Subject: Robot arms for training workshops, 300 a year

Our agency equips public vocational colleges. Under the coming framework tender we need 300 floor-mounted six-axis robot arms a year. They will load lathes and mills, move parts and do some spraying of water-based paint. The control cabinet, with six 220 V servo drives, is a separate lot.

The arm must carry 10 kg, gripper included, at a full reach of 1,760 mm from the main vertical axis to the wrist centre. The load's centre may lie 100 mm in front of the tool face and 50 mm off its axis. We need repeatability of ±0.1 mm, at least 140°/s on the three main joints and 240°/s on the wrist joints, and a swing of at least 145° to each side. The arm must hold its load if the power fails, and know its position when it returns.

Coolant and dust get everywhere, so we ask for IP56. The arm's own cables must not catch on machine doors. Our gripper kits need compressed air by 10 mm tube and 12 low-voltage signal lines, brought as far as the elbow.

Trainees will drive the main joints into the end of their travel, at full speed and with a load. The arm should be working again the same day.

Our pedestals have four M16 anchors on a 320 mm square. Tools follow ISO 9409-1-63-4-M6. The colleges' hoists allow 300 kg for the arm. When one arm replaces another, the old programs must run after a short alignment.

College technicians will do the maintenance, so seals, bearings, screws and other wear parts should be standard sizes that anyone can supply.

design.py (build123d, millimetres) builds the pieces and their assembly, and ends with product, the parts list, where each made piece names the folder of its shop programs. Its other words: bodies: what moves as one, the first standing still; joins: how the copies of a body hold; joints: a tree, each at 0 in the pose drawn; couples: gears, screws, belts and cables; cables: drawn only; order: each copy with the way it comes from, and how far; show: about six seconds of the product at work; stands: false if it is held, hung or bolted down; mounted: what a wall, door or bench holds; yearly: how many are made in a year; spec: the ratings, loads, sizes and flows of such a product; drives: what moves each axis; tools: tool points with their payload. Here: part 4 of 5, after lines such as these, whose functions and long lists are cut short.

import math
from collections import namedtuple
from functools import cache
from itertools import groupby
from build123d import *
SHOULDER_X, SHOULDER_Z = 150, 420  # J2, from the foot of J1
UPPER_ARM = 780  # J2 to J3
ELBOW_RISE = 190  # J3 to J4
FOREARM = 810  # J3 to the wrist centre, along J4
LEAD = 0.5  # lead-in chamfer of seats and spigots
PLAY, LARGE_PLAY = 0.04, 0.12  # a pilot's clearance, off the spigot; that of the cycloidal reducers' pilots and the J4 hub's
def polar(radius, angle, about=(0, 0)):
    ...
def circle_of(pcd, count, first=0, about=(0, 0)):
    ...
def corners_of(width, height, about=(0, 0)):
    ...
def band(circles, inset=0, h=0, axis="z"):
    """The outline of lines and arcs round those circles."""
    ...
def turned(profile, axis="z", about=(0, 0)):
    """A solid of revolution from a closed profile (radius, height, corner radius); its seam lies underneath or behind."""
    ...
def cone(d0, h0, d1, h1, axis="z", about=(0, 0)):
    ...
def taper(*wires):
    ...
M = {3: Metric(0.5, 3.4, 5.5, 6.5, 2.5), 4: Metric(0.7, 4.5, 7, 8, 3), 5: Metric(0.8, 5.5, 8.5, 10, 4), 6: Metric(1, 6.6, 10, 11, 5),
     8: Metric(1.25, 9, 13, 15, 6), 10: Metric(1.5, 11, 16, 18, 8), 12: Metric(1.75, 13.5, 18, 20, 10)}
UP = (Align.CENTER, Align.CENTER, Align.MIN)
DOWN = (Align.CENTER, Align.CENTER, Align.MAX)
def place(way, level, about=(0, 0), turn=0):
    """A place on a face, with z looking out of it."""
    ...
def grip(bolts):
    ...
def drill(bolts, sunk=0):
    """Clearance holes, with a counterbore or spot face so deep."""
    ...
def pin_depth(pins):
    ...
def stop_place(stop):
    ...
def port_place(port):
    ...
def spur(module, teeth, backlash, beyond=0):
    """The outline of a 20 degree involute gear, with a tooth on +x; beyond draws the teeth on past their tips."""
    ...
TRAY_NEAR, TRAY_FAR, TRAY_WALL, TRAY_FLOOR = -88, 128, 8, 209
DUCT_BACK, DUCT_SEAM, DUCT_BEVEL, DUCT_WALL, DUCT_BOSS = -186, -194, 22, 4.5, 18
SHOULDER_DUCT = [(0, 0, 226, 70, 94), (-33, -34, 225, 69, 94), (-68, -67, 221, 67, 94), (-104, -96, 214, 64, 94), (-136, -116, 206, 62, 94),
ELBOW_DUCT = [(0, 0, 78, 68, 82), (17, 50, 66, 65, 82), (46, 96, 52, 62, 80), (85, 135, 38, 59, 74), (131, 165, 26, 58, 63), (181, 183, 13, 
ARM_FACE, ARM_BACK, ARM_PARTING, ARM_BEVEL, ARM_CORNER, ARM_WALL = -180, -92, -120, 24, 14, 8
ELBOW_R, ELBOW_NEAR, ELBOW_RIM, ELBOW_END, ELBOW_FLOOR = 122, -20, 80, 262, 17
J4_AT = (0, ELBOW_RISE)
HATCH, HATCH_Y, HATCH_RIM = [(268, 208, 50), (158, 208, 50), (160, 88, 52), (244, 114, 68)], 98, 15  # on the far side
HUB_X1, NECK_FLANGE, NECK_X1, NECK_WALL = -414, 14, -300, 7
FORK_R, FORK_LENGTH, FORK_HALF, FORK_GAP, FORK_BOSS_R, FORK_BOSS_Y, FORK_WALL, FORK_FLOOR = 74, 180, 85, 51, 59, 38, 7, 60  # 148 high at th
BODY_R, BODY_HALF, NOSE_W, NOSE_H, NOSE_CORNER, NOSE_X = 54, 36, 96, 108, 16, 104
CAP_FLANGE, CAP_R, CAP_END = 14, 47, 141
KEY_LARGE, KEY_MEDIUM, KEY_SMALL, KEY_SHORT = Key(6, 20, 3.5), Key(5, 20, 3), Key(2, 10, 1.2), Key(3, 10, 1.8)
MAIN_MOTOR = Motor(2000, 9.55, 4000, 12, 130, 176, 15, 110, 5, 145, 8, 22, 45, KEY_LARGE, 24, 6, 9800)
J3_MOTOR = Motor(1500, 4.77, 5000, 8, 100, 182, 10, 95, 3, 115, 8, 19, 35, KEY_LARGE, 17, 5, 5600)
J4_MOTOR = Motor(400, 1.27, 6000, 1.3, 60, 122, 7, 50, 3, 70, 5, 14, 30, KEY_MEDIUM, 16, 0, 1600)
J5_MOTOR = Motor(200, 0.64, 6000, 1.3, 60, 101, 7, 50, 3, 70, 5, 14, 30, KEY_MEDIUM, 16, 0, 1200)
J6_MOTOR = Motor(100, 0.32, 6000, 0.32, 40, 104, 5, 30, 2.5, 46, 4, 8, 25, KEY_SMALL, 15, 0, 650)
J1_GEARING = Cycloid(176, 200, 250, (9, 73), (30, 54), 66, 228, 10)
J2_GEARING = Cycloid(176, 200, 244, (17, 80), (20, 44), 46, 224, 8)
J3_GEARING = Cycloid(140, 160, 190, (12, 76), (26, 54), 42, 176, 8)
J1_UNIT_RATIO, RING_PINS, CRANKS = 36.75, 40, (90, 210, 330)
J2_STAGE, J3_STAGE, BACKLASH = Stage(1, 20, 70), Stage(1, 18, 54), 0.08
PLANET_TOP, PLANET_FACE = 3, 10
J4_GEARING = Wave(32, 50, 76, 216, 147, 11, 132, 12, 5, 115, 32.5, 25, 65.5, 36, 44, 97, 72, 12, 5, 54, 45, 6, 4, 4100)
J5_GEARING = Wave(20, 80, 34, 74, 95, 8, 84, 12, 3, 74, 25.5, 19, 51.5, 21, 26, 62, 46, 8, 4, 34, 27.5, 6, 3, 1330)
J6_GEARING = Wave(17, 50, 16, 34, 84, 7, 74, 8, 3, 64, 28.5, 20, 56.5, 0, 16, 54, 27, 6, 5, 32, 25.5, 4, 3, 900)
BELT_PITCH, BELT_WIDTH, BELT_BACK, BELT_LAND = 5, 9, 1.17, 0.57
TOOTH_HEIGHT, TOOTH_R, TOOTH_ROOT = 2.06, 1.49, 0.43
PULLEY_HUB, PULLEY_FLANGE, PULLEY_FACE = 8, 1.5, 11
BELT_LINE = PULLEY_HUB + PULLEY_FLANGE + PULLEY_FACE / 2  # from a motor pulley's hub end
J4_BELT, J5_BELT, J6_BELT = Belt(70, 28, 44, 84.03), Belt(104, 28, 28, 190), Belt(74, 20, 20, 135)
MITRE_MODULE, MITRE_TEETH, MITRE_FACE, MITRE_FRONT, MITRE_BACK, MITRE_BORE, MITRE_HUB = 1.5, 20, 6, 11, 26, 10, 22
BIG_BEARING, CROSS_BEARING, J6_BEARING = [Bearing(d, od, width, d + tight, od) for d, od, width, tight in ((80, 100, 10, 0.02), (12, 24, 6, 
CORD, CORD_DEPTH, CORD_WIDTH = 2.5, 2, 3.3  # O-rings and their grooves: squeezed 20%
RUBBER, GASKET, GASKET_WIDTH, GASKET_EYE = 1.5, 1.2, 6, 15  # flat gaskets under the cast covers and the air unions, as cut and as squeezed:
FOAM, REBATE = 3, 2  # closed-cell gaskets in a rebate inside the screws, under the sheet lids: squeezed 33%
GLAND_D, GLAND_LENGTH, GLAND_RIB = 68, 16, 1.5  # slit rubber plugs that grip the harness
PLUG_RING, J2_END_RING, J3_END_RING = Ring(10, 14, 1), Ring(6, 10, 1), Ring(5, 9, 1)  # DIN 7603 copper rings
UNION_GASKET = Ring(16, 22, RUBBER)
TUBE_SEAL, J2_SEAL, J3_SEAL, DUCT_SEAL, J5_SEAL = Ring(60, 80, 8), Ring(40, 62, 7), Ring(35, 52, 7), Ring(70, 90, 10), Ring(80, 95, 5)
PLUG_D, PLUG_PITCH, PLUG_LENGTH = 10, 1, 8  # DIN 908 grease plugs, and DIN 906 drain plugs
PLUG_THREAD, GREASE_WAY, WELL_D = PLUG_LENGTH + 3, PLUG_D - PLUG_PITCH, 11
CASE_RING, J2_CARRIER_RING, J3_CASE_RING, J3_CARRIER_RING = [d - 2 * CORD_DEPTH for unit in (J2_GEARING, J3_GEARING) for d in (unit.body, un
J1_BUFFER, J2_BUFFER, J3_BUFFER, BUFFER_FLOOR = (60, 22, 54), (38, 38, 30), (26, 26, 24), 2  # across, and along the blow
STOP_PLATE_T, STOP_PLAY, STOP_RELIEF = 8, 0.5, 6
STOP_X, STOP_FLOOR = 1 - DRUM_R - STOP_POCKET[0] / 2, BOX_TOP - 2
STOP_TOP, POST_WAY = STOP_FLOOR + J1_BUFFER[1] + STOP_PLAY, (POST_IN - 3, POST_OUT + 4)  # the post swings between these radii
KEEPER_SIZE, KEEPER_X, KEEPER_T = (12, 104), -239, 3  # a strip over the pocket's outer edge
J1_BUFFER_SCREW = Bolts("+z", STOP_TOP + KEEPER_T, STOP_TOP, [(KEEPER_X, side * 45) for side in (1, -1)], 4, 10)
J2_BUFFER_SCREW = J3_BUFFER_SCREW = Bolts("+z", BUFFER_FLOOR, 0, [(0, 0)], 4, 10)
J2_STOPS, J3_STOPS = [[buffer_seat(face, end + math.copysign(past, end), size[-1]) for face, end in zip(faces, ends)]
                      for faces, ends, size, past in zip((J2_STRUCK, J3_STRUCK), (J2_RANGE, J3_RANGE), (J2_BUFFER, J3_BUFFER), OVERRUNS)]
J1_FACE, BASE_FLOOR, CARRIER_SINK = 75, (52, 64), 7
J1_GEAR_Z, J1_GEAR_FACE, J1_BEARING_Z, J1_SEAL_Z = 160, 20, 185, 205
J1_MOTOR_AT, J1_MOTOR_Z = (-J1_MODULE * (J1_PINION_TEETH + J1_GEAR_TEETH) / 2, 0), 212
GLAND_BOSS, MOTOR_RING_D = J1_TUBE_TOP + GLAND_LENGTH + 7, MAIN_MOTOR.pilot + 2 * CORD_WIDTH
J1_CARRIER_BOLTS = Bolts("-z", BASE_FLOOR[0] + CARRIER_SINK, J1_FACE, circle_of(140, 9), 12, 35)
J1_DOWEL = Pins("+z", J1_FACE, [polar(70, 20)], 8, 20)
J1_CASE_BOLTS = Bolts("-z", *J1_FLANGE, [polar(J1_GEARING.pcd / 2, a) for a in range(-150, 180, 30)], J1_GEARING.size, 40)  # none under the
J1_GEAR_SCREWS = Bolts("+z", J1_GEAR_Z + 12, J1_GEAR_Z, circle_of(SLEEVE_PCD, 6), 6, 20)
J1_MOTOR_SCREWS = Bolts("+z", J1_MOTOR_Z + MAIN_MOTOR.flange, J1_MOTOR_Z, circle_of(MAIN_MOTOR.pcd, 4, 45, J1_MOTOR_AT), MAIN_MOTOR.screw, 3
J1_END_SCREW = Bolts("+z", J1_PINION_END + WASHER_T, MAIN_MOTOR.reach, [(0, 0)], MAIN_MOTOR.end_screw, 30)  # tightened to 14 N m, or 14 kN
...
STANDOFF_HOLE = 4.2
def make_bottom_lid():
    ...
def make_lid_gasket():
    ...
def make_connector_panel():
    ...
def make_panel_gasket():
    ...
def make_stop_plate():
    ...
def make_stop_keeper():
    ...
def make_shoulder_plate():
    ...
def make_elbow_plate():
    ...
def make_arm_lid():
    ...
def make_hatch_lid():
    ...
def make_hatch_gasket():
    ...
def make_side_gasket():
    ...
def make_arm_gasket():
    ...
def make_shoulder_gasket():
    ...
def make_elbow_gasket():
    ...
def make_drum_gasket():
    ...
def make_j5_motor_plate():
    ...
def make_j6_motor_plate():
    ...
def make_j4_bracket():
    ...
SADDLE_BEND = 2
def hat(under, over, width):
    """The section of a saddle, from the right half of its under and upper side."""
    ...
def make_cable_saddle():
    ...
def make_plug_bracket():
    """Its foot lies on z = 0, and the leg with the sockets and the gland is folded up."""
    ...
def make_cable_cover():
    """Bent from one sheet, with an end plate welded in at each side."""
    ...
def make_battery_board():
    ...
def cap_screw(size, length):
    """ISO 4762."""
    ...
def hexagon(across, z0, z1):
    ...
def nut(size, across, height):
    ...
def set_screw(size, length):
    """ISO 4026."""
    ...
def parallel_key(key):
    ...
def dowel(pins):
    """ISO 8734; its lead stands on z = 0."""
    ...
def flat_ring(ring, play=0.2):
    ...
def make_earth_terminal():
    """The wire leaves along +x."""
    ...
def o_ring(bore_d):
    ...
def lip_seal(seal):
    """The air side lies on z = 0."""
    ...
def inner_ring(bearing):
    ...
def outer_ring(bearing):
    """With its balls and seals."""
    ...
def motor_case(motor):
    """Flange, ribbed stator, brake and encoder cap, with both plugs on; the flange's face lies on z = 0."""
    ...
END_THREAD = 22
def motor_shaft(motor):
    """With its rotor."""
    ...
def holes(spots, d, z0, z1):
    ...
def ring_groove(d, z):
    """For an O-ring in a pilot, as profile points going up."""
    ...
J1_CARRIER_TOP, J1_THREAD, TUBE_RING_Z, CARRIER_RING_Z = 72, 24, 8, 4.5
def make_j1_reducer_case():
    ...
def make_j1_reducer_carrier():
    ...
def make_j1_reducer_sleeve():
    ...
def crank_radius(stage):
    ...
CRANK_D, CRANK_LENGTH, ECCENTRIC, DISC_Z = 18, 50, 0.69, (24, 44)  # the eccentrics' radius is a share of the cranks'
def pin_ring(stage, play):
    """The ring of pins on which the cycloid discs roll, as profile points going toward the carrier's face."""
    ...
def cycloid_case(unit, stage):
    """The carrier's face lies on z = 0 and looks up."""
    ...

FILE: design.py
def cycloid_carrier(unit, stage, bolts, pins):
    r, back, pocket = (unit.carrier - LARGE_PLAY) / 2, unit.case[1] - 2, PLANET_TOP + PLANET_FACE + 2
    cranks = [polar(crank_radius(stage), a) for a in CRANKS]
    with BuildPart() as carrier:
        add(turned([(unit.bore / 2, -back), (r, -back), (r, -DISC_Z[1] - 0.1), *[(a, -z) for a, z in pin_ring(stage, 0.1)], (r, 0.1 - DISC_Z[0]),
                    *ring_groove(unit.carrier, -CARRIER_RING_Z), (r, -1), (r - 1, 0), (unit.bore / 2, 0)]))
        holes(cranks, tip_circle(stage.module, stage.planet) + 2, 0, -pocket)
        holes(cranks, CRANK_D + 0.1, 0, -CRANK_LENGTH - 0.2)
        holes(cranks, 2 * ECCENTRIC * crank_radius(stage) + 0.2, -DISC_Z[0] - 0.9, 0.9 - DISC_Z[1])
        holes(bolts.spots, M[bolts.size].clear, 0, -back)
        holes(bolts.spots, M[bolts.size].sink, -grip(bolts), -back)
        holes(pins.spots, pins.d + PLAY, 0, -pin_depth(pins))
    return carrier.part


def crank_gear(stage):
    """A reducer's crankshaft with its spur gear and the bearings of its eccentrics."""
    eccentric = 2 * ECCENTRIC * crank_radius(stage)
    with BuildPart() as crank:
        extrude(spur(stage.module, stage.planet, BACKLASH).moved(Pos(0, 0, -PLANET_TOP)), PLANET_FACE, (0, 0, -1))
        add([cone(CRANK_D, -1, CRANK_D, -CRANK_LENGTH), cone(eccentric, -DISC_Z[0] - 1, eccentric, 1 - DISC_Z[1])])
    return crank.part


def wave_housing(unit):
    """The flange's seat lies on z = 0; the output looks up."""
    body, top = unit.body / 2, unit.out - 3
    with BuildPart() as housing:
        add(turned([(unit.shaft / 2 + 0.1, -unit.depth), (body - 0.8, -unit.depth), (body, 0.8 - unit.depth), (body, 0), (unit.od / 2, 0), (unit.od / 2, unit.flange - LEAD), (unit.od / 2 - LEAD, unit.flange), (body, unit.flange),
                    (body, top - 0.8), (body - 0.8, top), (unit.out_d / 2 + 0.1, top), (unit.out_d / 2 + 0.1, 2), (unit.shaft / 2 + 0.1, 2)]))
        holes(circle_of(unit.pcd, unit.count), M[unit.screw].clear, 0, unit.flange)
    return housing.part


WAVE_THREAD = 10


def wave_output(unit):
    r, hole = unit.out_d / 2, (unit.shaft / 2 + 0.1) * bool(unit.bore)
    with BuildPart() as output:
        add(turned([(hole, 2.2), (r, 2.2), (r, unit.out - LEAD), (r - LEAD, unit.out), (hole, unit.out)]))
        holes(circle_of(unit.out_pcd, unit.out_count), unit.out_screw, unit.out, unit.out - WAVE_THREAD)
    return output.part


def wave_input(unit):
    low, top, r = unit.out + 1 - unit.length, unit.out + 1 if unit.bore else 1.8, unit.in_d / 2
    with BuildPart() as shaft:
        add(turned([(unit.bore / 2, low), (r - LEAD, low), (r, low + LEAD), (r, -unit.depth - 0.2), (unit.shaft / 2, -unit.depth - 0.2), (unit.shaft / 2, top), (unit.bore / 2, top)]))
        holes(circle_of(unit.in_pcd, unit.in_count), unit.in_screw, low, -unit.depth - 0.2)
        if not unit.bore:
            holes([(0, 0)], J6_SHAFT_PILOT, low, low + 4)
    return shaft.part


def hub_d(teeth_count):
    return 33 if teeth_count > 24 else 24


def set_screw_place(d, key, z, length):
    """Toward +x, with its tip on the key."""
    return place("+x", d / 2 + key.width - key.seat + length, (0, z))


@cache
def timing_pulley(count, d, key, screw):
    """Flanged, with a hub on z = 0, a keyway and a set screw."""
    r, hub, rim = pulley_d(count) / 2, hub_d(count) / 2, pulley_d(count) / 2 + 2.2
    z1, z2 = PULLEY_HUB + PULLEY_FLANGE, PULLEY_HUB + PULLEY_FLANGE + PULLEY_FACE
    with BuildPart() as pulley:
        add(turned([(d / 2, 0), (hub, 0), (hub, PULLEY_HUB), (rim, PULLEY_HUB), (rim, z1), (r, z1), (r, z2), (rim, z2), (rim, z2 + PULLEY_FLANGE), (d / 2, z2 + PULLEY_FLANGE)]))
        belt_grooves(count, PULLEY_FACE, Pos(0, 0, z1))
        keyway(d, key, 0, z2 + PULLEY_FLANGE)
        add(cone(screw, d / 2, screw, hub + 1, "x", (0, PULLEY_HUB / 2)), mode=Mode.SUBTRACT)
    return pulley.part


def timing_belt(belt):
    """Round the large pulley at the origin and the small one at x = -span; its width is centred on z = 0."""
    r1, r2 = [n * BELT_PITCH / (2 * math.pi) for n in (belt.large, belt.small)]
    lean = math.asin((r1 - r2) / belt.span)
    first, run = r1 * (math.pi / 2 + lean), belt.span * math.cos(lean)

    def along(s, h):  # s from the far end of the large pulley, h outside the pitch line
        turn = s / r1 if s < first else math.pi / 2 + lean + max(s - first - run, 0) / r2
        gone = min(max(s - first, 0), run)
        x, r = (0, r1) if s < first + run else (-belt.span, r2)
        gone *= s < first + run
        return x + (r + h) * math.cos(turn) - gone * math.sin(turn), (r + h) * math.sin(turn) + gone * math.cos(turn)

    crown, rise = (0, TOOTH_R - TOOTH_HEIGHT - BELT_LAND), math.degrees(math.asin((TOOTH_HEIGHT - TOOTH_R - TOOTH_ROOT) / (TOOTH_R + TOOTH_ROOT)))
    root = polar(TOOTH_R + TOOTH_ROOT, rise, crown)
    side = [polar(TOOTH_ROOT, a, root) for a in (180 + rise, 135, 90)]
    tooth = [*[(-s, h) for s, h in side[::-1]], polar(TOOTH_R, -90, crown), *side, (BELT_PITCH / 2, -BELT_LAND)]  # with the land that follows it, as the ends and middles of arcs
    half = [along(k * BELT_PITCH + s, h) for k in range(belt.teeth // 2 + 1) for s, h in tooth][3:-4]
    points = half[1:-1] + half[-1:] + [(x, -y) for x, y in half[-2:0:-1]] + half[:2]
    arcs = [[(*p, -BELT_WIDTH / 2) for p in points[k:k + 3]] for k in range(0, len(points) - 1, 2)]
    inside = Wire([Edge.make_line(*arc[::2]) if k % 4 == 1 else Edge.make_three_point_arc(*arc) for k, arc in enumerate(arcs)])
    with BuildPart() as loop:
        extrude(Face(band([(0, 0, r1), (-belt.span, 0, r2)], -BELT_BACK, -BELT_WIDTH / 2), [inside]), BELT_WIDTH, (0, 0, 1))
    return loop.part


MITRE_SCREW_Z = MITRE_BACK - 4


def make_mitre_gear():
    """The cone's apex lies at the origin and the hub toward +z."""
    m, cone_length = MITRE_MODULE, MITRE_MODULE * MITRE_TEETH / math.sqrt(2)
    inner, quarter = 1 - MITRE_FACE / cone_length, math.pi * m / 4 - 0.09
    at = lambda h, w, f=1: Vector((cone_length + h) / math.sqrt(2), w, (cone_length - h) / math.sqrt(2)) * f  # h above the pitch cone, w across
    flank = [(-1.5 * m, quarter + 0.27 * m), (-0.6 * m, quarter + 0.17 * m), (0, quarter), (0.5 * m, quarter - 0.2 * m), (m, quarter - 0.44 * m)]
    tooth = taper(*[Wire.make_polygon([at(h, w, f) for h, w in flank] + [at(h, -w, f) for h, w in flank[::-1]]) for f in (1, inner)])
    heel, toe = at(-1.25 * m, 0), at(-1.25 * m, 0, inner)
    with BuildPart() as gear:
        add(turned([(MITRE_BORE / 2, toe.Z), (toe.X, toe.Z), (heel.X, heel.Z), (MITRE_HUB / 2, heel.Z + 2.5), (MITRE_HUB / 2, MITRE_BACK), (MITRE_BORE / 2, MITRE_BACK)]))
        with PolarLocations(0, MITRE_TEETH, 90 / MITRE_TEETH):
            add(tooth)
        keyway(MITRE_BORE, KEY_SHORT, 0, MITRE_BACK)
        add(cone(3, MITRE_BORE / 2, 3, MITRE_HUB, "x", (0, MITRE_SCREW_Z)), mode=Mode.SUBTRACT)
    return gear.part


def make_grease_plug():
    with BuildPart() as plug:
        add(turned([(0, -PLUG_LENGTH), (PLUG_D / 2, -PLUG_LENGTH), (PLUG_D / 2, 0), (7, 0), (7, 3), (0, 3)]))
        add(hexagon(5, -2, 3), mode=Mode.SUBTRACT)
    return plug.part


def buffer(sizes, screw=None):
    """Its cells run along z; one that is screwed on stands on a bonded foot, which the screw clamps."""
    with BuildPart() as block:
        Box(*sizes, align=UP)
        if screw:
            drill(screw, sizes[-1])
    return block.part


def make_drain_plug():
    with BuildPart() as plug:
        Cylinder(PLUG_D / 2, PLUG_LENGTH, align=DOWN)
        add(hexagon(5, -4, 0), mode=Mode.SUBTRACT)
    return plug.part


SOCKET_BACK = 14


def socket_flange(socket):
    with BuildSketch() as flange:
        RectangleRounded(*socket.flange, 5)
        with Locations(*corners_of(*socket.pitch)):
            Circle(M[SOCKET_SCREWS.size].clear / 2, mode=Mode.SUBTRACT)
    return flange.sketch


def socket_gasket(socket):
    with BuildPart() as sheet:
        extrude(socket_flange(socket), SOCKET_RUBBER)
        Box(*socket.cutout, SOCKET_RUBBER, align=UP, mode=Mode.SUBTRACT)
    return sheet.part


def bulkhead_socket(socket):
    """A housing with its insert and locking lever; its flange lies on z = 0."""
    length, width = socket.cutout
    with BuildPart() as housing:
        extrude(socket_flange(socket), SOCKET_FLANGE_T)
        with BuildSketch():
            RectangleRounded(length + 7, width + 7, 4)
        extrude(amount=28)
        with BuildSketch():
            RectangleRounded(length - 2, width - 2, 3)
        extrude(amount=-SOCKET_BACK - SOCKET_GASKET)
        with Locations((0, 0, 16)):
            Box(length - 2, width - 2, 20, align=UP, mode=Mode.SUBTRACT)
            for d, middle, columns, rows, spacing in socket.contacts:
                with Locations((middle, 0)), GridLocations(spacing, spacing, columns, rows):
                    Cylinder(d / 2, 9, align=UP)
        with Locations((0, 22, 20), (0, -22, 20)):
            Box(length - 10, 3, 16)
    return housing.part


AIR_SHANK = 20


def make_air_union():
    """A bulkhead push-in union for 10 mm tube; its hexagon bears on z = 0."""
    with BuildPart() as union:
        add(hexagon(22, 0, 6))
        add([cone(AIR_THREAD, -AIR_SHANK, AIR_THREAD, 0), cone(17, 6, 17, 16)])
        Hole(5)
    return union.part


def make_user_socket():
    """With its sealing cap on; its hexagon bears on z = 0."""
    with BuildPart() as socket:
        add(hexagon(22, 0, 4))
        add([cone(AIR_THREAD, -AIR_SHANK, AIR_THREAD, 0), cone(13, 4, 13, 8), turned([(0, 8), (7.5, 8), (7.5, 19, 1.5), (0, 19)])])
    return socket.part


BREAK_GRIP = 7  # of a plug's thread in its socket


def make_wrist_socket():
    """Its hexagon bears on z = 0."""
    with BuildPart() as socket:
        add(hexagon(16, 0, 3))
        add([cone(BREAK_THREAD, -BREAK_SHANK, BREAK_THREAD, 0), cone(15, 3, 15, BREAK_MOUTH)])
        holes([(0, 0)], BREAK_THREAD, BREAK_MOUTH - BREAK_GRIP - 2, BREAK_MOUTH)
    return socket.part

def make_wrist_plug():
    """In its socket's frame; it passes through the J4 cable tube."""
    tip = BREAK_MOUTH - BREAK_GRIP
    return turned([(0, tip), (BREAK_THREAD / 2, tip), (BREAK_THREAD / 2, BREAK_MOUTH), (7.5, BREAK_MOUTH), (7.5, 22), (6.5, 22), (6.5, 36), (4.5, BREAK_END), (0, BREAK_END)])


def make_wrist_gland():
    """Split, with a slit insert, so that it goes round cables that have their plugs on; its hexagon bears on z = 0."""
    with BuildPart() as grip:
        add([hexagon(GRIP_FLATS, 0, 5), hexagon(GRIP_FLATS, 8, 18)])
        add(turned([(0, -GRIP_SHANK), (GRIP_THREAD / 2, -GRIP_SHANK), (GRIP_THREAD / 2, 9), (GRIP_FLATS / 2 - 0.5, 9), (GRIP_FLATS / 2 - 0.5, GRIP_LENGTH, 5), (0, GRIP_LENGTH)]))
        for d, at in ARM_LANES[-4:]:
            holes([at], d, -GRIP_SHANK, GRIP_LENGTH)
    return grip.part


STANDOFF_THREAD = (STANDOFF + PANEL_T, STANDOFF + PANEL_T - 5)


def make_standoff():
    """Blind, so that no hole leads through the panel; without the 4.8 mm hexagon head that is pressed flush into the panel"""
    with BuildPart() as standoff:
        Cylinder(STANDOFF_HOLE / 2, STANDOFF + PANEL_T, align=UP)
        holes([(0, 0)], BOARD_SCREWS.size, *STANDOFF_THREAD)
    return standoff.part


def make_grommet():
    r = GROMMET_D / 2
    return turned([(r - 4, -2.5), (r + 2, -2.5), (r + 2, 0), (r, 0), (r, TRAY_WALL), (r + 2, TRAY_WALL), (r + 2, TRAY_WALL + 2.5), (r - 4, TRAY_WALL + 2.5)])


def gland(bore_d, cables, flange=0, spread=1):
    """A slit rubber plug with a hole for each of those cables; its two ribs are squeezed in the bore, and its flange takes their pull."""
    r, top = bore_d / 2 + 0.05, GLAND_LENGTH + flange
    ribs = [(r + GLAND_RIB * out, z + up) for z in (2, 9) for out, up in ((0, 0), (1, 3), (1, 4), (0, 5))]
    end = [(r, GLAND_LENGTH), (r + 2, GLAND_LENGTH), (r + 2, top)] if flange else [(r, top - 1), (r - 1, top)]
    with BuildPart() as plug:
        add(turned([(0, 0), (r - 1, 0), (r, 1), *ribs, *end, (0, top)]))
        for d, (a, b) in cables:
            holes([(a * spread, -b * spread)], d, 0, top)
    return plug.part


def make_harness_strap():
    """Its feet lie on z = 0."""
    tip, side = STRAP_SPAN / 2 + 16, STRAP_SPAN / 2
    under = [(tip, 0), (side, 0, 4), (side, STRAP_DROP, STRAP_CORNER)]
    over = [(side + SHEET, STRAP_DROP + SHEET, STRAP_CORNER + SHEET), (side + SHEET, SHEET, 2), (tip, SHEET)]
    with BuildPart() as strap:
        extrude(Face(hat(under, over, STRAP_WIDTH)), STRAP_WIDTH, (0, 1, 0))
        holes([(y, 0) for _, y in STRAP_SCREWS.spots], M[STRAP_SCREWS.size].clear, 0, SHEET)
    return strap.part


def clamp_insert(span, height, width, corner, lines):
    """A slit rubber block with a hole of its own size for each line, and a lip at each end; it stands 1 over the clamp's room, and is squeezed onto them."""
    with BuildPart() as insert:
        with BuildSketch(Plane.XZ):
            RectangleRounded(span, height + 1, corner, align=(Align.CENTER, Align.MIN))
        extrude(amount=width / 2, both=True)
        with Locations(*[(0, s * (width / 2 + 1), 0) for s in (1, -1)]):
            Box(span + 2 * SHEET, 2, height + SHEET, align=UP)
        add([cone(d, -width, d, width, "y", at) for d, at in lines], mode=Mode.SUBTRACT)
    return insert.part


def make_clamp_insert():
    return clamp_insert(SADDLE_SPAN, SADDLE_HEIGHT, SADDLE_WIDTH, SADDLE_BEND, [(d, (-b, BUNDLE_LIFT + a)) for d, (a, b) in ARM_LANES])


def make_strap_insert():
    return clamp_insert(STRAP_SPAN, STRAP_DROP, STRAP_WIDTH, STRAP_CORNER, [(d, (a, STRAP_DROP / 2 + b)) for d, (a, b) in LANES.values()])


# ---------------------------------------------------------------- places
GROUND = Location()
SHOULDER = Pos(SHOULDER_X, 0, SHOULDER_Z)
ELBOW_AXIS = SHOULDER * Pos(0, 0, UPPER_ARM)
CENTRE = ELBOW_AXIS * Pos(FOREARM, 0, ELBOW_RISE)
J1_UNIT, J2_UNIT, J3_UNIT = Pos(0, 0, J1_FACE), SHOULDER * place("-y", J2_FACE), ELBOW_AXIS * place("-y", J3_FACE)
J4_UNIT, J5_UNIT, J6_UNIT = ELBOW_AXIS * place("+x", J4_SEAT_X, J4_AT), CENTRE * place("-y", J5_SEAT_Y), CENTRE * place("+x", NOSE_X)
J1_SHAFT, J2_SHAFT, J3_SHAFT = place("-z", J1_MOTOR_Z, J1_MOTOR_AT), SHOULDER * place("-y", J2_MOTOR_Y), ELBOW_AXIS * place("-y", J3_MOTOR_Y)
J4_SHAFT = ELBOW_AXIS * place("+x", J4_MOTOR_X, J4_MOTOR_AT)
J5_SHAFT, J6_MOTOR_SHAFT = CENTRE * place("+y", WRIST_MOTOR_Y, J5_MOTOR_AT), CENTRE * place("-y", -WRIST_MOTOR_Y, J6_MOTOR_AT)
CASES = [at * Rot(0, 0, turn) for at, turn in ((J1_SHAFT, -90), (J2_SHAFT, 0), (J3_SHAFT, 90), (J4_SHAFT, 90), (J5_SHAFT, 180), (J6_MOTOR_SHAFT, 90))]
MOTORS = [MAIN_MOTOR, MAIN_MOTOR, J3_MOTOR, J4_MOTOR, J5_MOTOR, J6_MOTOR]
CROSS, ROLL = CENTRE * place("-y", 0), CENTRE * place("+x", 0)  # the mitre gears' frames
LARGE_PULLEYS = [J4_SHAFT * Pos(0, 0, J4_BELT_X - BELT_LINE - J4_MOTOR_X), J5_SHAFT * Pos(0, 0, PULLEY_Y - WRIST_MOTOR_Y)]
SMALL_PULLEYS = [J6_MOTOR_SHAFT * Pos(0, 0, PULLEY_Y - WRIST_MOTOR_Y), CROSS * Pos(0, 0, PULLEY_Y)]
SADDLES = [SHOULDER * place("-y", DUCT_SEAM, SHOULDER_SADDLE[:2], SHOULDER_SADDLE[2] + 90), SHOULDER * place("-y", WINDOW_Y, WINDOW_AT), ELBOW_AXIS * place("-y", DUCT_SEAM, ELBOW_SADDLE[:2], ELBOW_SADDLE[2] - 90)]
SIDES = [CENTRE * Rot(turn, 0, 0) * Pos(0, FORK_HALF + GASKET, 0) for turn in (180, 0)]
UNION_SEATS = [at for inlet, outlet in ((AIR_INLET, AIR_OUTLET), (USER_INLET, USER_OUTLET)) for at in (REAR * Pos(*inlet, PANEL_T), ELBOW_AXIS * place("+y", HATCH_SCREWS.head, outlet))]
UNIONS = [at * Pos(0, 0, GASKET) for at in UNION_SEATS]
EARTHS = [frame * place(screw.way, screw.joint, screw.spots[0], turn) * Pos(0, 0, EARTH_WASHER.width) for frame, screw, turn in ((GROUND, EARTH_SCREW, 165), (SHOULDER, ARM_EARTH_SCREW, 90))]
STRAP = place("-z", STRAP_SCREWS.joint, (STRAP_X, 0), 90)
J1_STACK = [place("+y", y, (STOP_X, STOP_FLOOR + J1_BUFFER[1] / 2)) for y in (-J1_BUFFER[2] / 2 - STOP_PLATE_T, -J1_BUFFER[2] / 2, J1_BUFFER[2] / 2)]  # plate, buffer, plate
J2_BUFFERS, J3_BUFFERS = [[frame * stop_place(stop) for stop in stops] for frame, stops in ((SHOULDER, J2_STOPS), (ELBOW_AXIS, J3_STOPS))]
DRAINS = [frame * port_place(port) for frame, ports in ((GROUND, [J1_DRAIN]), (SHOULDER, [J2_DRAIN, J3_DRAIN]), (CENTRE, MITRE_PORTS)) for port in ports]
BREAKS = [ELBOW_AXIS * place("-x", BREAK_X, (BREAK_SCREWS.head - back, z)) for z, back in BREAK_SPOTS]
GRIP = ELBOW_AXIS * place("-x", BREAK_X, GRIP_AT, 45)

SCREWS = {  # name: the screws, and the frames in which they stand
    "J1 carrier bolt": (J1_CARRIER_BOLTS, [GROUND]), "J1 case bolt": (J1_CASE_BOLTS, [GROUND]), "Centre gear screw": (J1_GEAR_SCREWS, [GROUND]),
    "J1 motor screw": (J1_MOTOR_SCREWS, [GROUND]), "J1 pinion screw": (J1_END_SCREW, [J1_SHAFT]), "J1 buffer screw": (J1_BUFFER_SCREW, [GROUND]),
    "Strap screw": (STRAP_SCREWS, [GROUND]), "Bottom lid screw": (LID_SCREWS, [GROUND]), "Panel screw": (PANEL_SCREWS, [REAR]), "Socket screw": (SOCKET_SCREWS, [REAR]),
    "Earth screw": (EARTH_SCREW, [GROUND]), "Board screw": (BOARD_SCREWS, [REAR]),
    "J2 case bolt": (J2_CASE_BOLTS, [GROUND]), "J2 carrier bolt": (J2_CARRIER_BOLTS, [SHOULDER]), "J2 motor screw": (J2_MOTOR_SCREWS, [GROUND]),
    "J2 pinion screw": (J2_END_SCREW, [J2_SHAFT]), "Shoulder plate screw": (SHOULDER_PLATE_SCREWS, [GROUND]), "Shoulder duct screw": (SHOULDER_DUCT_SCREWS, [SHOULDER]),
    "Bush screw": (BUSH_SCREWS, [SHOULDER, ELBOW_AXIS]), "Saddle screw": (SADDLE_SCREWS, SADDLES), "Arm lid screw": (WINDOW_SCREWS, [SHOULDER]),
    "J3 case bolt": (J3_CASE_BOLTS, [ELBOW_AXIS]), "J3 carrier bolt": (J3_CARRIER_BOLTS, [ELBOW_AXIS]), "J3 motor screw": (J3_MOTOR_SCREWS, [ELBOW_AXIS]),
    "J3 pinion screw": (J3_END_SCREW, [J3_SHAFT]), "J3 buffer screw": (J3_BUFFER_SCREW, J3_BUFFERS), "Motor cover screw": (MOTOR_COVER_SCREWS, [ELBOW_AXIS]),
    "Elbow plate screw": (ELBOW_PLATE_SCREWS, [ELBOW_AXIS]), "Elbow duct screw": (ELBOW_DUCT_SCREWS, [ELBOW_AXIS]), "Elbow duct tail screw": (ELBOW_TAIL_SCREWS, [ELBOW_AXIS]),
    "J4 reducer screw": (J4_UNIT_SCREWS, [ELBOW_AXIS]), "J4 pulley screw": (J4_PULLEY_SCREWS, [ELBOW_AXIS]), "J4 motor screw": (J4_MOTOR_SCREWS, [J4_SHAFT]),
    "Bracket screw": (BRACKET_SCREWS, [ELBOW_AXIS]), "Hatch screw": (HATCH_SCREWS, [ELBOW_AXIS]),
    "Cable cover screw": (CABLE_COVER_SCREWS, [GROUND]), "J2 buffer screw": (J2_BUFFER_SCREW, J2_BUFFERS), "Arm earth screw": (ARM_EARTH_SCREW, [SHOULDER]), "Elbow duct tip screw": (ELBOW_TIP_SCREW, [ELBOW_AXIS]), "Plug bracket screw": (BREAK_SCREWS, [ELBOW_AXIS]),
    "Hub screw": (HUB_SCREWS, [CENTRE]), "J4 tube screw": (J4_TUBE_SCREWS, [CENTRE]), "Neck screw": (NECK_SCREWS, [CENTRE]), "Fork screw": (FORK_SCREWS, [CENTRE]),
    "J5 reducer screw": (J5_UNIT_SCREWS, [CENTRE]), "J5 pulley screw": (J5_PULLEY_SCREWS, [CENTRE]), "J5 motor screw": (J5_MOTOR_SCREWS, [J5_SHAFT]),
    "J5 plate screw": (J5_PLATE_SCREWS, [CENTRE]), "J6 motor screw": (J6_MOTOR_SCREWS, [J6_MOTOR_SHAFT]), "J6 plate screw": (J6_PLATE_SCREWS, [CENTRE]),
    "Side cover screw": (COVER_SCREWS, SIDES), "Wrist body screw": (BODY_SCREWS, [CENTRE]), "Trunnion screw": (TRUNNION_SCREWS, [CENTRE]),
    "J6 reducer screw": (J6_UNIT_SCREWS, [CENTRE]), "J6 shaft screw": (J6_SHAFT_SCREWS, [CENTRE]), "Nose cap screw": (CAP_SCREWS, [CENTRE]), "Tool flange screw": (FLANGE_SCREWS, [CENTRE]),
}


def heads(bolts, frames):
    return [frame * place(bolts.way, bolts.head, at) for frame in frames for at in bolts.spots]


def screws(name):
    bolts, frames = SCREWS[name]
    return [at * cap_screw(bolts.size, bolts.length) for at in heads(bolts, frames)]


def dowels(pins, frame):
    return [frame * place(pins.way, pins.joint, at) * Pos(0, 0, -pins.length / 2) * dowel(pins) for at in pins.spots]


PLUGS = [*heads(J1_PLUGS, [GROUND]), *heads(J2_PLUGS, [GROUND]), *heads(J3_PLUGS, [ELBOW_AXIS])]


def crank_places(unit, stage):
    """Each gear is turned into mesh with the pinion."""
    return [unit * Rot(0, 0, a) * Pos(crank_radius(stage), 0) * Rot(0, 0, (a * stage.pinion - 180) % 360 / stage.planet) for a in CRANKS]


def copies(piece, *places):
    return [at * piece for at in places]


def lying(frame, top):
    """A flat piece across y, with its far face at that level."""
    return frame * place("-y", top)


# ---------------------------------------------------------------- the harness's way
X, Y, Z = (1, 0, 0), (0, 1, 0), (0, 0, 1)


def point(frame, *local):
    return [round(v, 3) for v in (frame * Pos(*local)).position]


def heading(frame, *local):
    return [round(b - a, 4) for a, b in zip(frame.position, (frame * Pos(*local)).position)]


LANES = {  # diameter, and place in the bundle, which is 40 wide and 32 high
    "J1 power": (10, (7.5, 11)), "J1 encoder": (6, (-16, 8)), "J2 power": (10, (11, -10)), "J2 encoder": (6, (-17.5, -4)),
    "J3 power": (8, (-4.5, -12)), "J3 encoder": (6, (-13, -9.5)), "J4 power": (6, (16, -2)), "J4 encoder": (6, (15, 5.5)),
    "air": (10, (-7.5, 11)), "user": (6, (-12.5, 1.5)), "earth": (4, (3, -13.5)),
    "J5 power": (6, (5, 0)), "J5 encoder": (6, (0, 5)), "J6 power": (6, (-5, 0)), "J6 encoder": (6, (0, -5)),
}
ARM_LANES, WRIST_LINES = list(LANES.values())[4:], list(LANES)[-4:]
LOOP_R, LOOP_BEND, LOOP_Z = 101, 42, 27  # the slack loop under the drum's floor


def station(body, frame, at, way, spread=1, side=None):
    """side: where the bundle's width lies."""
    return body, Vector(*point(frame, *at)), Vector(*heading(frame, *way)).normalized(), spread, side


def in_base(at, bearing, z=LOOP_Z):
    return station("base", GROUND, (*at, z), (*polar(1, bearing), 0))


def in_duct(body, frame, row, lift, way, slope=0, side=None):
    x, z = polar(way, row[2])
    return station(body, frame, (row[0], DUCT_SEAM - lift, row[1]), (x, slope, z), side=side)


NEAR, STRAP_Z = (0, -1, 0), STRAP_SCREWS.joint - STRAP_DROP / 2
# From the strap to the turret's gland 0.7 m of harness lies free, in a loop that winds and unwinds: 260 degrees a metre at most, in cable made for 360
TO_TURRET = [
    in_base((-197, 0), 0, STRAP_Z), in_base((STRAP_X, 0), 0, STRAP_Z), in_base((STRAP_X + STRAP_WIDTH / 2, 0), 0, STRAP_Z), in_base((-44, 52), 87), *[in_base(polar(LOOP_R, a), a - 90) for a in (84, 45, 0, -45)],
    *[in_base(polar(LOOP_BEND, a, (LOOP_BEND, -LOOP_BEND)), a - 90) for a in (-112, -180)], station("base", GROUND, (0, 0, LOOP_Z + LOOP_BEND), Z), station("turret", GROUND, (0, 0, GLAND_BOSS - GLAND_LENGTH / 2), Z)]
TO_PORT = TO_TURRET + [station("turret", GROUND, (-18, -62, 279), (-0.36, -0.93, 0.04)), station("turret", GROUND, (PORT_AT[0], DUCT_BACK + GLAND_LENGTH / 2, PORT_AT[1]), NEAR)]
TO_ARM = TO_PORT + [
    in_duct("turret", SHOULDER, SHOULDER_DUCT[4], BUNDLE_LIFT, -1, -0.1), in_duct("turret", SHOULDER, SHOULDER_SADDLE, BUNDLE_LIFT, -1, side=NEAR), in_duct("turret", SHOULDER, SHOULDER_DUCT[1], BUNDLE_LIFT + 2, -1),
    station("turret", SHOULDER, (0, ARM_FACE - 4, 0), Y), station("upper arm", SHOULDER, (2, -134, 52), Z), station("upper arm", SHOULDER, (WINDOW_AT[0], WINDOW_Y - BUNDLE_LIFT, WINDOW_AT[1]), Z, side=NEAR)]
TO_ELBOW = TO_ARM + [
    station("upper arm", SHOULDER, (0, -134, UPPER_ARM - 52), Z), station("elbow", ELBOW_AXIS, (0, ARM_FACE - 4, 0), NEAR), in_duct("elbow", ELBOW_AXIS, ELBOW_DUCT[1], BUNDLE_LIFT + 2, 1),
    in_duct("elbow", ELBOW_AXIS, ELBOW_SADDLE, BUNDLE_LIFT, 1, side=NEAR), in_duct("elbow", ELBOW_AXIS, ELBOW_DUCT[4], 30, 1, 0.12), station("elbow", ELBOW_AXIS, (215, -160, 187), Y), station("elbow", ELBOW_AXIS, (215, -100, 187), Y)]
TRUNK = TO_ELBOW + [
    *[station("elbow", ELBOW_AXIS, (x, *GRIP_AT), X, side=(0, 1, 1)) for x in (BREAK_X - BREAK_END, BREAK_X + GRIP_SHANK)], station("elbow", ELBOW_AXIS, (J4_TUBE_END + FOREARM - 4, *J4_AT), X, side=Y),
    station("forearm", CENTRE, (NECK_X1 + SPIGOT - GLAND_LENGTH / 2, 0, 0), X, 2, NEAR)]
# From the wrist gland to the neck gland each cable lies free for 0.62 m, 0.44 m of it in a loose coil of one and a half turns in the neck: J4 twists it by 305 degrees a metre at most
COIL_X, COIL_R, COIL_PITCH = -360, 50, 32
COIL = [  # from its middle to one end: distance, radius and angle, and how far the cable turns along the axis and inward; no bend is under R24
    *[(COIL_PITCH * a / 360, COIL_R, a, 6, 0) for a in range(0, 180, 45)], (12, 47, 160, -1, 16), (12, 39, 183, 1, 33), (15, 28, 207, 19, 42), (26, 16, 240, 46, 47), (48, 10, 270, 90, 0)]


def sections():
    """A frame at each station, with z along the trunk."""
    side, before = Vector(Y), TRUNK[0][2]
    for _, at, way, _, clamped in TRUNK:
        if clamped:
            side = Vector(clamped)
        elif before.cross(way).length > 1e-6:
            side = side.rotate(Axis((0, 0, 0), before.cross(way)), before.get_angle(way))
        before = way
        yield Plane(at, side, way).location


SECTIONS = list(sections())
GLANDS = [SECTIONS[len(way) - 1] * Pos(0, 0, -GLAND_LENGTH / 2) for way in (TO_TURRET, TO_PORT, TRUNK)]

if __name__ == "__main__":
    assembly = Compound(children=[
        make_base(),  # Base-1
        *copies(set_screw(TOOLING_THREAD, 10), *[Pos(*at, BASE_FLOOR[1] - 1) for at in BASE_TOOLING], *[SHOULDER * place("+y", y - 1, at) for at, y in ARM_RECESSES]),  # Floor plug
        Pos(0, 0, LID_Z + REBATE - FOAM) * make_lid_gasket(),  # Lid gasket-1
        Pos(0, 0, LID_Z - SHEET) * make_bottom_lid(),  # Bottom lid-1
        REAR * Pos(0, 0, -REBATE) * make_panel_gasket(),  # Panel gasket-1
        REAR * make_connector_panel(),  # Connector panel-1
        REAR * Pos(*ENCODER_SOCKET.at, PANEL_T) * socket_gasket(ENCODER_SOCKET),  # Socket gasket-1
        REAR * Pos(*POWER_SOCKET.at, PANEL_T) * socket_gasket(POWER_SOCKET),  # Power socket gasket-1
        REAR * Pos(*POWER_SOCKET.at, PANEL_T + SOCKET_GASKET) * bulkhead_socket(POWER_SOCKET),  # Power socket-1
        REAR * Pos(*ENCODER_SOCKET.at, PANEL_T + SOCKET_GASKET) * bulkhead_socket(ENCODER_SOCKET),  # Encoder socket-1
        *copies(make_air_union(), *UNIONS[:2]),  # Air union
        *copies(make_user_socket(), *UNIONS[2:]),  # User socket
        *copies(flat_ring(UNION_GASKET, 0), *UNION_SEATS),  # Union gasket
        *copies(nut(AIR_THREAD, 24, 8), *[at * Pos(0, 0, -PANEL_T - 8) for at in UNION_SEATS]),  # Union nut
        *copies(flat_ring(EARTH_WASHER, 0), *[at * Pos(0, 0, -EARTH_WASHER.width) for at in EARTHS]),  # Earth washer
        *copies(make_earth_terminal(), *EARTHS),  # Earth terminal
        *dowels(J1_DOWEL, GROUND),  # J1 dowel
        *copies(make_standoff(), *[REAR * place("-z", PANEL_T, at) for at in BOARD_SCREWS.spots]),  # Standoff
        REAR * place("-z", BOARD_SCREWS.joint, BOARD_AT) * make_battery_board(),  # Battery board-1
        J1_STACK[1] * buffer(J1_BUFFER),  # J1 buffer-1
        *copies(make_stop_plate(), *J1_STACK[::2]),  # Stop plate
        Pos(KEEPER_X, 0, STOP_TOP) * make_stop_keeper(),  # Stop keeper-1
        *copies(buffer(J2_BUFFER, J2_BUFFER_SCREW), *J2_BUFFERS),  # J2 buffer
        *copies(make_drain_plug(), *DRAINS),  # Drain plug
        Pos(*J1_WELL.about, J1_FACE - CORD_DEPTH / 2) * o_ring(WELL_D),  # Drain O-ring-1
        make_j1_liner(),  # J1 liner-1
        make_j1_cable_tube(),  # J1 cable tube-1
        J1_UNIT * make_j1_reducer_carrier(),  # J1 reducer carrier-1
        J1_UNIT * make_j1_reducer_case(),  # J1 reducer case-1
        J1_UNIT * make_j1_reducer_sleeve(),  # J1 reducer sleeve-1
        J1_UNIT * Pos(0, 0, TUBE_RING_Z) * o_ring(59),  # Tube O-ring-1
        *copies(o_ring(CASE_RING), J1_UNIT * Pos(0, 0, J1_GEARING.flange[1] + 8), J2_UNIT * Pos(0, 0, -J2_GEARING.flange[1] - 8)),  # Large case O-ring
        make_centre_gear(),  # Centre gear-1
        *copies(inner_ring(BIG_BEARING), Pos(0, 0, J1_BEARING_Z), CENTRE * place("-y", SUPPORT_Y)),  # Thin bearing inner

        *copies(outer_ring(BIG_BEARING), Pos(0, 0, J1_BEARING_Z), CENTRE * place("-y", SUPPORT_Y)),  # Thin bearing outer
        *copies(lip_seal(TUBE_SEAL), place("-z", J1_SEAL_Z), CENTRE * place("-x", CAP_END - 0.5)),  # Lip seal 60
        make_turret(),  # Turret-1
        place("-y", TRAY_FAR, GROMMET_AT) * make_grommet(),  # Grommet-1
        make_cable_cover(),  # Cable cover-1
        GLANDS[0] * gland(GLAND_D, LANES.values(), 3),  # J1 gland-1
        GLANDS[1] * gland(GLAND_D, ARM_LANES),  # Port gland-1
        GLANDS[2] * gland(NECK_BORE, ARM_LANES[-4:], 3, 2),  # Neck gland-1
        STRAP * make_harness_strap(),  # Harness strap-1
        STRAP * make_strap_insert(),  # Strap insert-1
        *copies(make_grease_plug(), *PLUGS),  # Grease plug
        *copies(flat_ring(PLUG_RING), *[at * Pos(0, 0, -PLUG_RING.width) for at in PLUGS]),  # Plug ring
        *copies(o_ring(MAIN_MOTOR.pilot), *[at * Pos(0, 0, CORD_DEPTH / 2) for at in (J1_SHAFT, J2_SHAFT)]),  # Motor O-ring
        *copies(motor_case(MAIN_MOTOR), *CASES[:2]),  # Main motor
        *copies(motor_shaft(MAIN_MOTOR), J1_SHAFT, J2_SHAFT),  # Main motor shaft
        *copies(parallel_key(KEY_LARGE), *[at * key_place(m.shaft, m.key, m.key_at) for at, m in zip((J1_SHAFT, J2_SHAFT, J3_SHAFT), MOTORS)]),  # Pinion key
        J1_SHAFT * make_j1_pinion(),  # J1 pinion-1
        J1_SHAFT * make_pinion_washer(),  # Pinion washer-1
        J2_SHAFT * make_j2_pinion(),  # J2 pinion-1
        J2_SHAFT * Pos(0, 0, J2_PINION_END) * flat_ring(J2_END_RING),  # J2 pinion ring-1
        SHOULDER * place("-y", J2_SEAL_Y + J2_SEAL.width) * lip_seal(J2_SEAL),  # Lip seal 40-1
        J2_UNIT * cycloid_case(J2_GEARING, J2_STAGE),  # J2 reducer case-1
        J2_UNIT * cycloid_carrier(J2_GEARING, J2_STAGE, J2_CARRIER_BOLTS, J2_DOWEL),  # J2 reducer carrier-1
        *dowels(J2_DOWEL, SHOULDER),  # J2 dowel
        *copies(crank_gear(J2_STAGE), *crank_places(J2_UNIT, J2_STAGE)),  # J2 crank gear
        J2_UNIT * Pos(0, 0, -CARRIER_RING_Z) * o_ring(J2_CARRIER_RING),  # J2 carrier O-ring-1
        lying(SHOULDER, DUCT_BACK) * make_shoulder_plate(),  # Shoulder plate-1
        lying(SHOULDER, DUCT_SEAM) * make_shoulder_gasket(),  # Shoulder gasket-1
        SHOULDER * Pos(0, DUCT_RIM, 0) * make_shoulder_duct(),  # Shoulder duct-1
        *[pin for pins, frame in ((SHOULDER_PLATE_DOWELS, GROUND), (ELBOW_PLATE_DOWELS, ELBOW_AXIS)) for pin in dowels(pins, frame)],  # Plate dowel
        *copies(make_cable_bush(), SHOULDER, ELBOW_AXIS),  # Cable bush
        *copies(lip_seal(DUCT_SEAL), *[at * place("+y", ARM_FACE + 1) for at in (SHOULDER, ELBOW_AXIS)]),  # Lip seal 70
        *copies(make_cable_saddle(), *SADDLES),  # Cable saddle
        *copies(make_clamp_insert(), *SADDLES),  # Clamp insert
        SHOULDER * make_upper_arm(),  # Upper arm-1
        lying(SHOULDER, WINDOW_Y - REBATE + FOAM) * make_arm_gasket(),  # Arm gasket-1
        lying(SHOULDER, WINDOW_SCREWS.head) * make_arm_lid(),  # Arm lid-1
        J3_UNIT * cycloid_case(J3_GEARING, J3_STAGE),  # J3 reducer case-1
        J3_UNIT * cycloid_carrier(J3_GEARING, J3_STAGE, J3_CARRIER_BOLTS, J3_DOWEL),  # J3 reducer carrier-1
        *dowels(J3_DOWEL, ELBOW_AXIS),  # J3 dowel
        *copies(crank_gear(J3_STAGE), *crank_places(J3_UNIT, J3_STAGE)),  # J3 crank gear
        J3_UNIT * Pos(0, 0, -CARRIER_RING_Z) * o_ring(J3_CARRIER_RING),  # J3 carrier O-ring-1
        J3_UNIT * Pos(0, 0, -J3_GEARING.flange[1] - 8) * o_ring(J3_CASE_RING),  # J3 case O-ring-1
        ELBOW_AXIS * make_elbow_housing(),  # Elbow housing-1
        ELBOW_AXIS * place("-y", J3_SEAL_Y + J3_SEAL.width) * lip_seal(J3_SEAL),  # Lip seal 35-1
        CASES[2] * motor_case(J3_MOTOR),  # J3 motor-1
        J3_SHAFT * motor_shaft(J3_MOTOR),  # J3 motor shaft-1
        J3_SHAFT * make_j3_pinion(),  # J3 pinion-1
        J3_SHAFT * Pos(0, 0, J3_PINION_END) * flat_ring(J3_END_RING),  # J3 pinion ring-1
        *copies(buffer(J3_BUFFER, J3_BUFFER_SCREW), *J3_BUFFERS),  # J3 buffer
        lying(ELBOW_AXIS, ELBOW_RIM + RUBBER) * make_drum_gasket(),  # Drum gasket-1
        ELBOW_AXIS * Pos(0, MOTOR_COVER_RIM, 0) * make_elbow_motor_cover(),  # Elbow motor cover-1
        lying(ELBOW_AXIS, DUCT_BACK) * make_elbow_plate(),  # Elbow plate-1
        lying(ELBOW_AXIS, DUCT_SEAM) * make_elbow_gasket(),  # Elbow gasket-1
        ELBOW_AXIS * Pos(0, DUCT_RIM, 0) * make_elbow_duct(),  # Elbow duct-1
        lying(ELBOW_AXIS, HATCH_Y - REBATE + FOAM) * make_hatch_gasket(),  # Hatch gasket-1
        lying(ELBOW_AXIS, HATCH_SCREWS.head) * make_hatch_lid(),  # Hatch lid-1
        CASES[3] * motor_case(J4_MOTOR),  # J4 motor-1
        J4_SHAFT * motor_shaft(J4_MOTOR),  # J4 motor shaft-1
        J4_SHAFT * make_j4_bracket(),  # J4 bracket-1
        *dowels(GUIDE_PINS, ELBOW_AXIS),  # Guide dowel
        lying(ELBOW_AXIS, BREAK_SCREWS.head) * make_plug_bracket(),  # Plug bracket-1
        *copies(make_wrist_socket(), *BREAKS),  # Wrist socket
        *copies(nut(BREAK_THREAD, 15, 3), *[at * Pos(0, 0, -SHEET - 3) for at in BREAKS]),  # Wrist socket nut
        *copies(make_wrist_plug(), *BREAKS),  # Wrist plug
        GRIP * make_wrist_gland(),  # Wrist gland-1
        GRIP * Pos(0, 0, -SHEET - GRIP_NUT) * nut(GRIP_THREAD, GRIP_FLATS + 1, GRIP_NUT),  # Wrist gland nut-1
        *copies(parallel_key(KEY_MEDIUM), *[at * key_place(J4_MOTOR.shaft, KEY_MEDIUM, J4_MOTOR.key_at) for at in (J4_SHAFT, J5_SHAFT)]),  # Large pulley key
        *copies(timing_pulley(J4_BELT.small, J4_MOTOR.shaft, KEY_MEDIUM, 5), *LARGE_PULLEYS),  # Large pulley
        *copies(set_screw(5, 6), *[at * set_screw_place(J4_MOTOR.shaft, KEY_MEDIUM, PULLEY_HUB / 2, 6) for at in LARGE_PULLEYS]),  # Large pulley set screw
        ELBOW_AXIS * place("+x", J4_BELT_X, J4_AT, 90) * timing_belt(J4_BELT),  # J4 belt-1
        ELBOW_AXIS * Pos(0, *J4_AT) * make_j4_pulley(),  # J4 pulley-1
        J4_UNIT * wave_housing(J4_GEARING),  # J4 reducer housing-1
        J4_UNIT * wave_output(J4_GEARING),  # J4 reducer output-1
        J4_UNIT * wave_input(J4_GEARING),  # J4 reducer input-1
        CENTRE * make_j4_hub(),  # J4 hub-1
        CENTRE * make_j4_cable_tube(),  # J4 cable tube-1
        CENTRE * make_neck(),  # Neck-1
        *[pin for pins in (NECK_DOWEL, FORK_DOWEL) for pin in dowels(pins, CENTRE)],  # Neck dowel
        CENTRE * make_fork(),  # Fork-1
        *copies(make_side_gasket(), *[lying(at, RUBBER - GASKET) for at in SIDES]),  # Side gasket
        *copies(make_side_cover(), *SIDES),  # Side cover
        CASES[4] * motor_case(J5_MOTOR),  # J5 motor-1
        J5_SHAFT * motor_shaft(J5_MOTOR),  # J5 motor shaft-1
        J5_SHAFT * make_j5_motor_plate(),  # J5 motor plate-1
        CENTRE * place("+y", WRIST_BELT_Y) * timing_belt(J5_BELT),  # J5 belt-1
        CENTRE * make_j5_pulley(),  # J5 pulley-1
        J5_UNIT * wave_housing(J5_GEARING),  # J5 reducer housing-1
        J5_UNIT * wave_output(J5_GEARING),  # J5 reducer output-1
        J5_UNIT * wave_input(J5_GEARING),  # J5 reducer input-1
        CASES[5] * motor_case(J6_MOTOR),  # J6 motor-1
        J6_MOTOR_SHAFT * motor_shaft(J6_MOTOR),  # J6 motor shaft-1
        J6_MOTOR_SHAFT * make_j6_motor_plate(),  # J6 motor plate-1
        *copies(parallel_key(KEY_SMALL), *[at * key_place(J6_MOTOR.shaft, KEY_SMALL, z) for at, z in ((J6_MOTOR_SHAFT, J6_MOTOR.key_at), (CROSS, CROSS_KEY_AT))]),  # Small pulley key
        *copies(timing_pulley(J6_BELT.small, J6_MOTOR.shaft, KEY_SMALL, 3), *SMALL_PULLEYS),  # Small pulley
        *copies(set_screw(3, 5), *[at * set_screw_place(J6_MOTOR.shaft, KEY_SMALL, PULLEY_HUB / 2, 5) for at in SMALL_PULLEYS]),  # Small pulley set screw
        CENTRE * place("-y", -WRIST_BELT_Y) * timing_belt(J6_BELT),  # J6 belt-1
        CENTRE * make_wrist_body(),  # Wrist body-1
        CENTRE * make_trunnion(),  # Trunnion-1
        CENTRE * place("+y", J5_SEAL_Y - J5_SEAL.width) * lip_seal(J5_SEAL),  # Lip seal 80-1
        *copies(inner_ring(CROSS_BEARING), CROSS * Pos(0, 0, -TRUNNION_TIP), CROSS * Pos(0, 0, -TRUNNION_END - CROSS_BEARING.width)),  # Cross bearing inner
        *copies(outer_ring(CROSS_BEARING), CROSS * Pos(0, 0, -TRUNNION_TIP), CROSS * Pos(0, 0, -TRUNNION_END - CROSS_BEARING.width)),  # Cross bearing outer
        CENTRE * make_cross_shaft(),  # Cross shaft-1
        CENTRE * make_shaft_spacer(),  # Shaft spacer-1
        *copies(make_mitre_gear(), CROSS, ROLL),  # Mitre gear
        *copies(parallel_key(KEY_SHORT), *[at * key_place(MITRE_BORE, KEY_SHORT, MITRE_KEY_AT) for at in (CROSS, ROLL)]),  # Mitre key
        *copies(set_screw(3, 4), *[at * set_screw_place(MITRE_BORE, KEY_SHORT, MITRE_SCREW_Z, 4) for at in (CROSS, ROLL)]),  # Mitre set screw
        CENTRE * make_j6_shaft(),  # J6 shaft-1
        ROLL * Pos(0, 0, J6_BEARING_X) * inner_ring(J6_BEARING),  # J6 bearing inner-1
        ROLL * Pos(0, 0, J6_BEARING_X) * outer_ring(J6_BEARING),  # J6 bearing outer-1
        J6_UNIT * wave_housing(J6_GEARING),  # J6 reducer housing-1
        J6_UNIT * wave_output(J6_GEARING),  # J6 reducer output-1
        J6_UNIT * wave_input(J6_GEARING),  # J6 reducer input-1
        CENTRE * make_nose_cap(),  # Nose cap-1
        CENTRE * make_tool_flange(),  # Tool flange-1
        *screws("J1 carrier bolt"),  # J1 carrier bolt
        *screws("J1 case bolt"),  # J1 case bolt
        *screws("Centre gear screw"),  # Centre gear screw
        *screws("J1 motor screw"),  # J1 motor screw
        *screws("J1 pinion screw"),  # J1 pinion screw
        *screws("J1 buffer screw"),  # J1 buffer screw
        *screws("Strap screw"),  # Strap screw
        *screws("Bottom lid screw"),  # Bottom lid screw
        *screws("Panel screw"),  # Panel screw
        *screws("Socket screw"),  # Socket screw
        *screws("Earth screw"),  # Earth screw
        *screws("Board screw"),  # Board screw
        *screws("J2 case bolt"),  # J2 case bolt
        *screws("J2 carrier bolt"),  # J2 carrier bolt
        *screws("J2 motor screw"),  # J2 motor screw
        *screws("J2 pinion screw"),  # J2 pinion screw
        *screws("Shoulder plate screw"),  # Shoulder plate screw
        *screws("Shoulder duct screw"),  # Shoulder duct screw
        *screws("Cable cover screw"),  # Cable cover screw
        *screws("Bush screw"),  # Bush screw
        *screws("Saddle screw"),  # Saddle screw
        *screws("Arm lid screw"),  # Arm lid screw
        *screws("J3 case bolt"),  # J3 case bolt
        *screws("J3 carrier bolt"),  # J3 carrier bolt
        *screws("J3 motor screw"),  # J3 motor screw
        *screws("J3 pinion screw"),  # J3 pinion screw
        *screws("J3 buffer screw"),  # J3 buffer screw
        *screws("Motor cover screw"),  # Motor cover screw
        *screws("Elbow plate screw"),  # Elbow plate screw
        *screws("Elbow duct screw"),  # Elbow duct screw
        *screws("Elbow duct tail screw"),  # Elbow duct tail screw
        *screws("J4 reducer screw"),  # J4 reducer screw
        *screws("J4 pulley screw"),  # J4 pulley screw
        *screws("J4 motor screw"),  # J4 motor screw
        *screws("Bracket screw"),  # Bracket screw
        *screws("Hatch screw"),  # Hatch screw
        *screws("J2 buffer screw"),  # J2 buffer screw
        *screws("Arm earth screw"),  # Arm earth screw
        *screws("Elbow duct tip screw"),  # Elbow duct tip screw
        *screws("Plug bracket screw"),  # Plug bracket screw
        *screws("Hub screw"),  # Hub screw
        *screws("J4 tube screw"),  # J4 tube screw
        *screws("Neck screw"),  # Neck screw
        *screws("Fork screw"),  # Fork screw
        *screws("J5 reducer screw"),  # J5 reducer screw
        *screws("J5 pulley screw"),  # J5 pulley screw
        *screws("J5 motor screw"),  # J5 motor screw
        *screws("J5 plate screw"),  # J5 plate screw
        *screws("J6 motor screw"),  # J6 motor screw
        *screws("J6 plate screw"),  # J6 plate screw
        *screws("Side cover screw"),  # Side cover screw
        *screws("Wrist body screw"),  # Wrist body screw
        *screws("Trunnion screw"),  # Trunnion screw
        *screws("J6 reducer screw"),  # J6 reducer screw
        *screws("J6 shaft screw"),  # J6 shaft screw
        *screws("Nose cap screw"),  # Nose cap screw
        *screws("Tool flange screw"),  # Tool flange screw
    ])


# ---------------------------------------------------------------- product
GREY, IVORY, PALE = "#55575f paint", "#e9e2d8 paint", "#e9e2d8 rubber"
# The foundry ages the A356 castings to T6 and stress relieves the iron ones
IRON, ALLOY, BAR, STEEL, GEAR_STEEL, SHEET_STEEL, SHEET_ALLOY = "ductile iron", "aluminium A356", "aluminium 6061-T6", "steel C45", "case-hardening steel 16MnCr5", "mild steel S235", "aluminium 5052-H32"
# The J1 gears run at up to 12 m/s, so no quench may warp them: their bar comes hardened and tempered to 32 HRC, and they are finish-hobbed last, on the ground bores.
# Their flanks see 390 MPa at the motor's rated torque and 650 at its peak, and endure 750.
TOUGH_STEEL = "alloy steel 42CrMo4"
MADE = {
    "Base": (IRON, GREY), "Turret": (IRON, GREY), "Shoulder duct": (ALLOY, GREY), "Upper arm": (ALLOY, IVORY), "Elbow housing": (ALLOY, IVORY), "Elbow duct": (ALLOY, IVORY),
    "Elbow motor cover": (ALLOY, IVORY), "Neck": (ALLOY, IVORY), "Fork": (ALLOY, IVORY), "Side cover": (ALLOY, IVORY), "Wrist body": (ALLOY, IVORY), "Nose cap": (BAR, IVORY),
    "J1 cable tube": (STEEL, "blackened steel"), "Centre gear": (TOUGH_STEEL, "bright steel"), "J1 pinion": (TOUGH_STEEL, "bright steel"), "J2 pinion": (GEAR_STEEL, "ground steel"),
    "J3 pinion": (GEAR_STEEL, "ground steel"), "Cable bush": (STEEL, "nickel"), "J4 hub": (BAR, IVORY), "J4 cable tube": ("acetal (POM)", "white plastic"),
    "J4 pulley": (BAR, "aluminium"), "J5 pulley": (BAR, "aluminium"), "Trunnion": (STEEL, "nickel"), "Cross shaft": (STEEL, "bright steel"), "Shaft spacer": (STEEL, "bright steel"),
    "J6 shaft": (STEEL, "bright steel"), "Tool flange": (STEEL, "chrome"),
    "Bottom lid": (SHEET_STEEL, GREY), "Connector panel": (SHEET_STEEL, "zinc steel"), "Pinion washer": (TOUGH_STEEL, "blackened steel"), "Shoulder plate": (SHEET_ALLOY, GREY),
    "Elbow plate": (SHEET_ALLOY, IVORY), "Arm lid": (SHEET_ALLOY, IVORY), "Hatch lid": (SHEET_ALLOY, IVORY), "J4 bracket": (SHEET_STEEL, "zinc steel"), "J5 motor plate": (SHEET_STEEL, "zinc steel"),
    "J6 motor plate": (SHEET_STEEL, "zinc steel"), "Cable saddle": (SHEET_STEEL, "zinc steel"),
    **{f"{lid} gasket": ("foam", "black foam") for lid in ("Lid", "Panel", "Arm", "Hatch")},
    "Shoulder gasket": ("rubber NBR", "black rubber"), **{f"{cover} gasket": ("rubber NBR", PALE) for cover in ("Elbow", "Drum", "Side")}, "Battery board": ("FR4", "green"),
    "J1 liner": ("acetal (POM)", "white plastic"), "Plug bracket": (SHEET_STEEL, "zinc steel"), "Stop plate": ("wear steel 450 HB", GREY), "Stop keeper": (SHEET_STEEL, GREY), "Cable cover": (SHEET_STEEL, GREY),
}


def threads(spots, size, z0, z1):
    return [{"male": False, "d": size, "pitch": M[size].pitch, "from": [*at, z0], "to": [*at, z1]} for at in spots]


def fine_thread(male, d, pitch, z0, z1):
    return {"male": male, "d": d, "pitch": pitch, "from": [0, 0, z0], "to": [0, 0, z1]}


def bought(name, finish, grams, material="steel", **more):
    return {"bought": name, "finish": finish, "material": material, "grams": round(grams, 1), **more}


def motor_pieces(name, motor):
    sold = f"AC servo motor {motor.frame} frame, 220 V {motor.watts} W, {motor.torque} N m, {motor.rpm} rpm at most, with shaft seal, 24 V brake of {motor.brake} N m, absolute encoder and thermal protector"
    end = {"threads": threads([(0, 0)], motor.end_screw, motor.reach, motor.reach - END_THREAD)} if motor.end_screw else {}
    return {name: bought(sold, "black paint", 0.75 * motor.grams, "aluminium"), f"{name} shaft": bought(sold, "bright steel", 0.25 * motor.grams, **end)}


def cycloid_pieces(joint, unit, rated, grams):
    sold = f"cycloidal reducer {unit.od} mm, {rated} N m, {RING_PINS} pins, with main bearings and output seal"
    return {f"{joint} reducer case": bought(sold, "blackened steel", 0.4 * grams, threads=threads(circle_of(unit.pcd, 12, 15), unit.size, -unit.flange[1], -unit.flange[0])),
            f"{joint} reducer carrier": bought(sold, "grey steel", 0.54 * grams), f"{joint} crank gear": bought(sold, "ground steel", 0.02 * grams)}
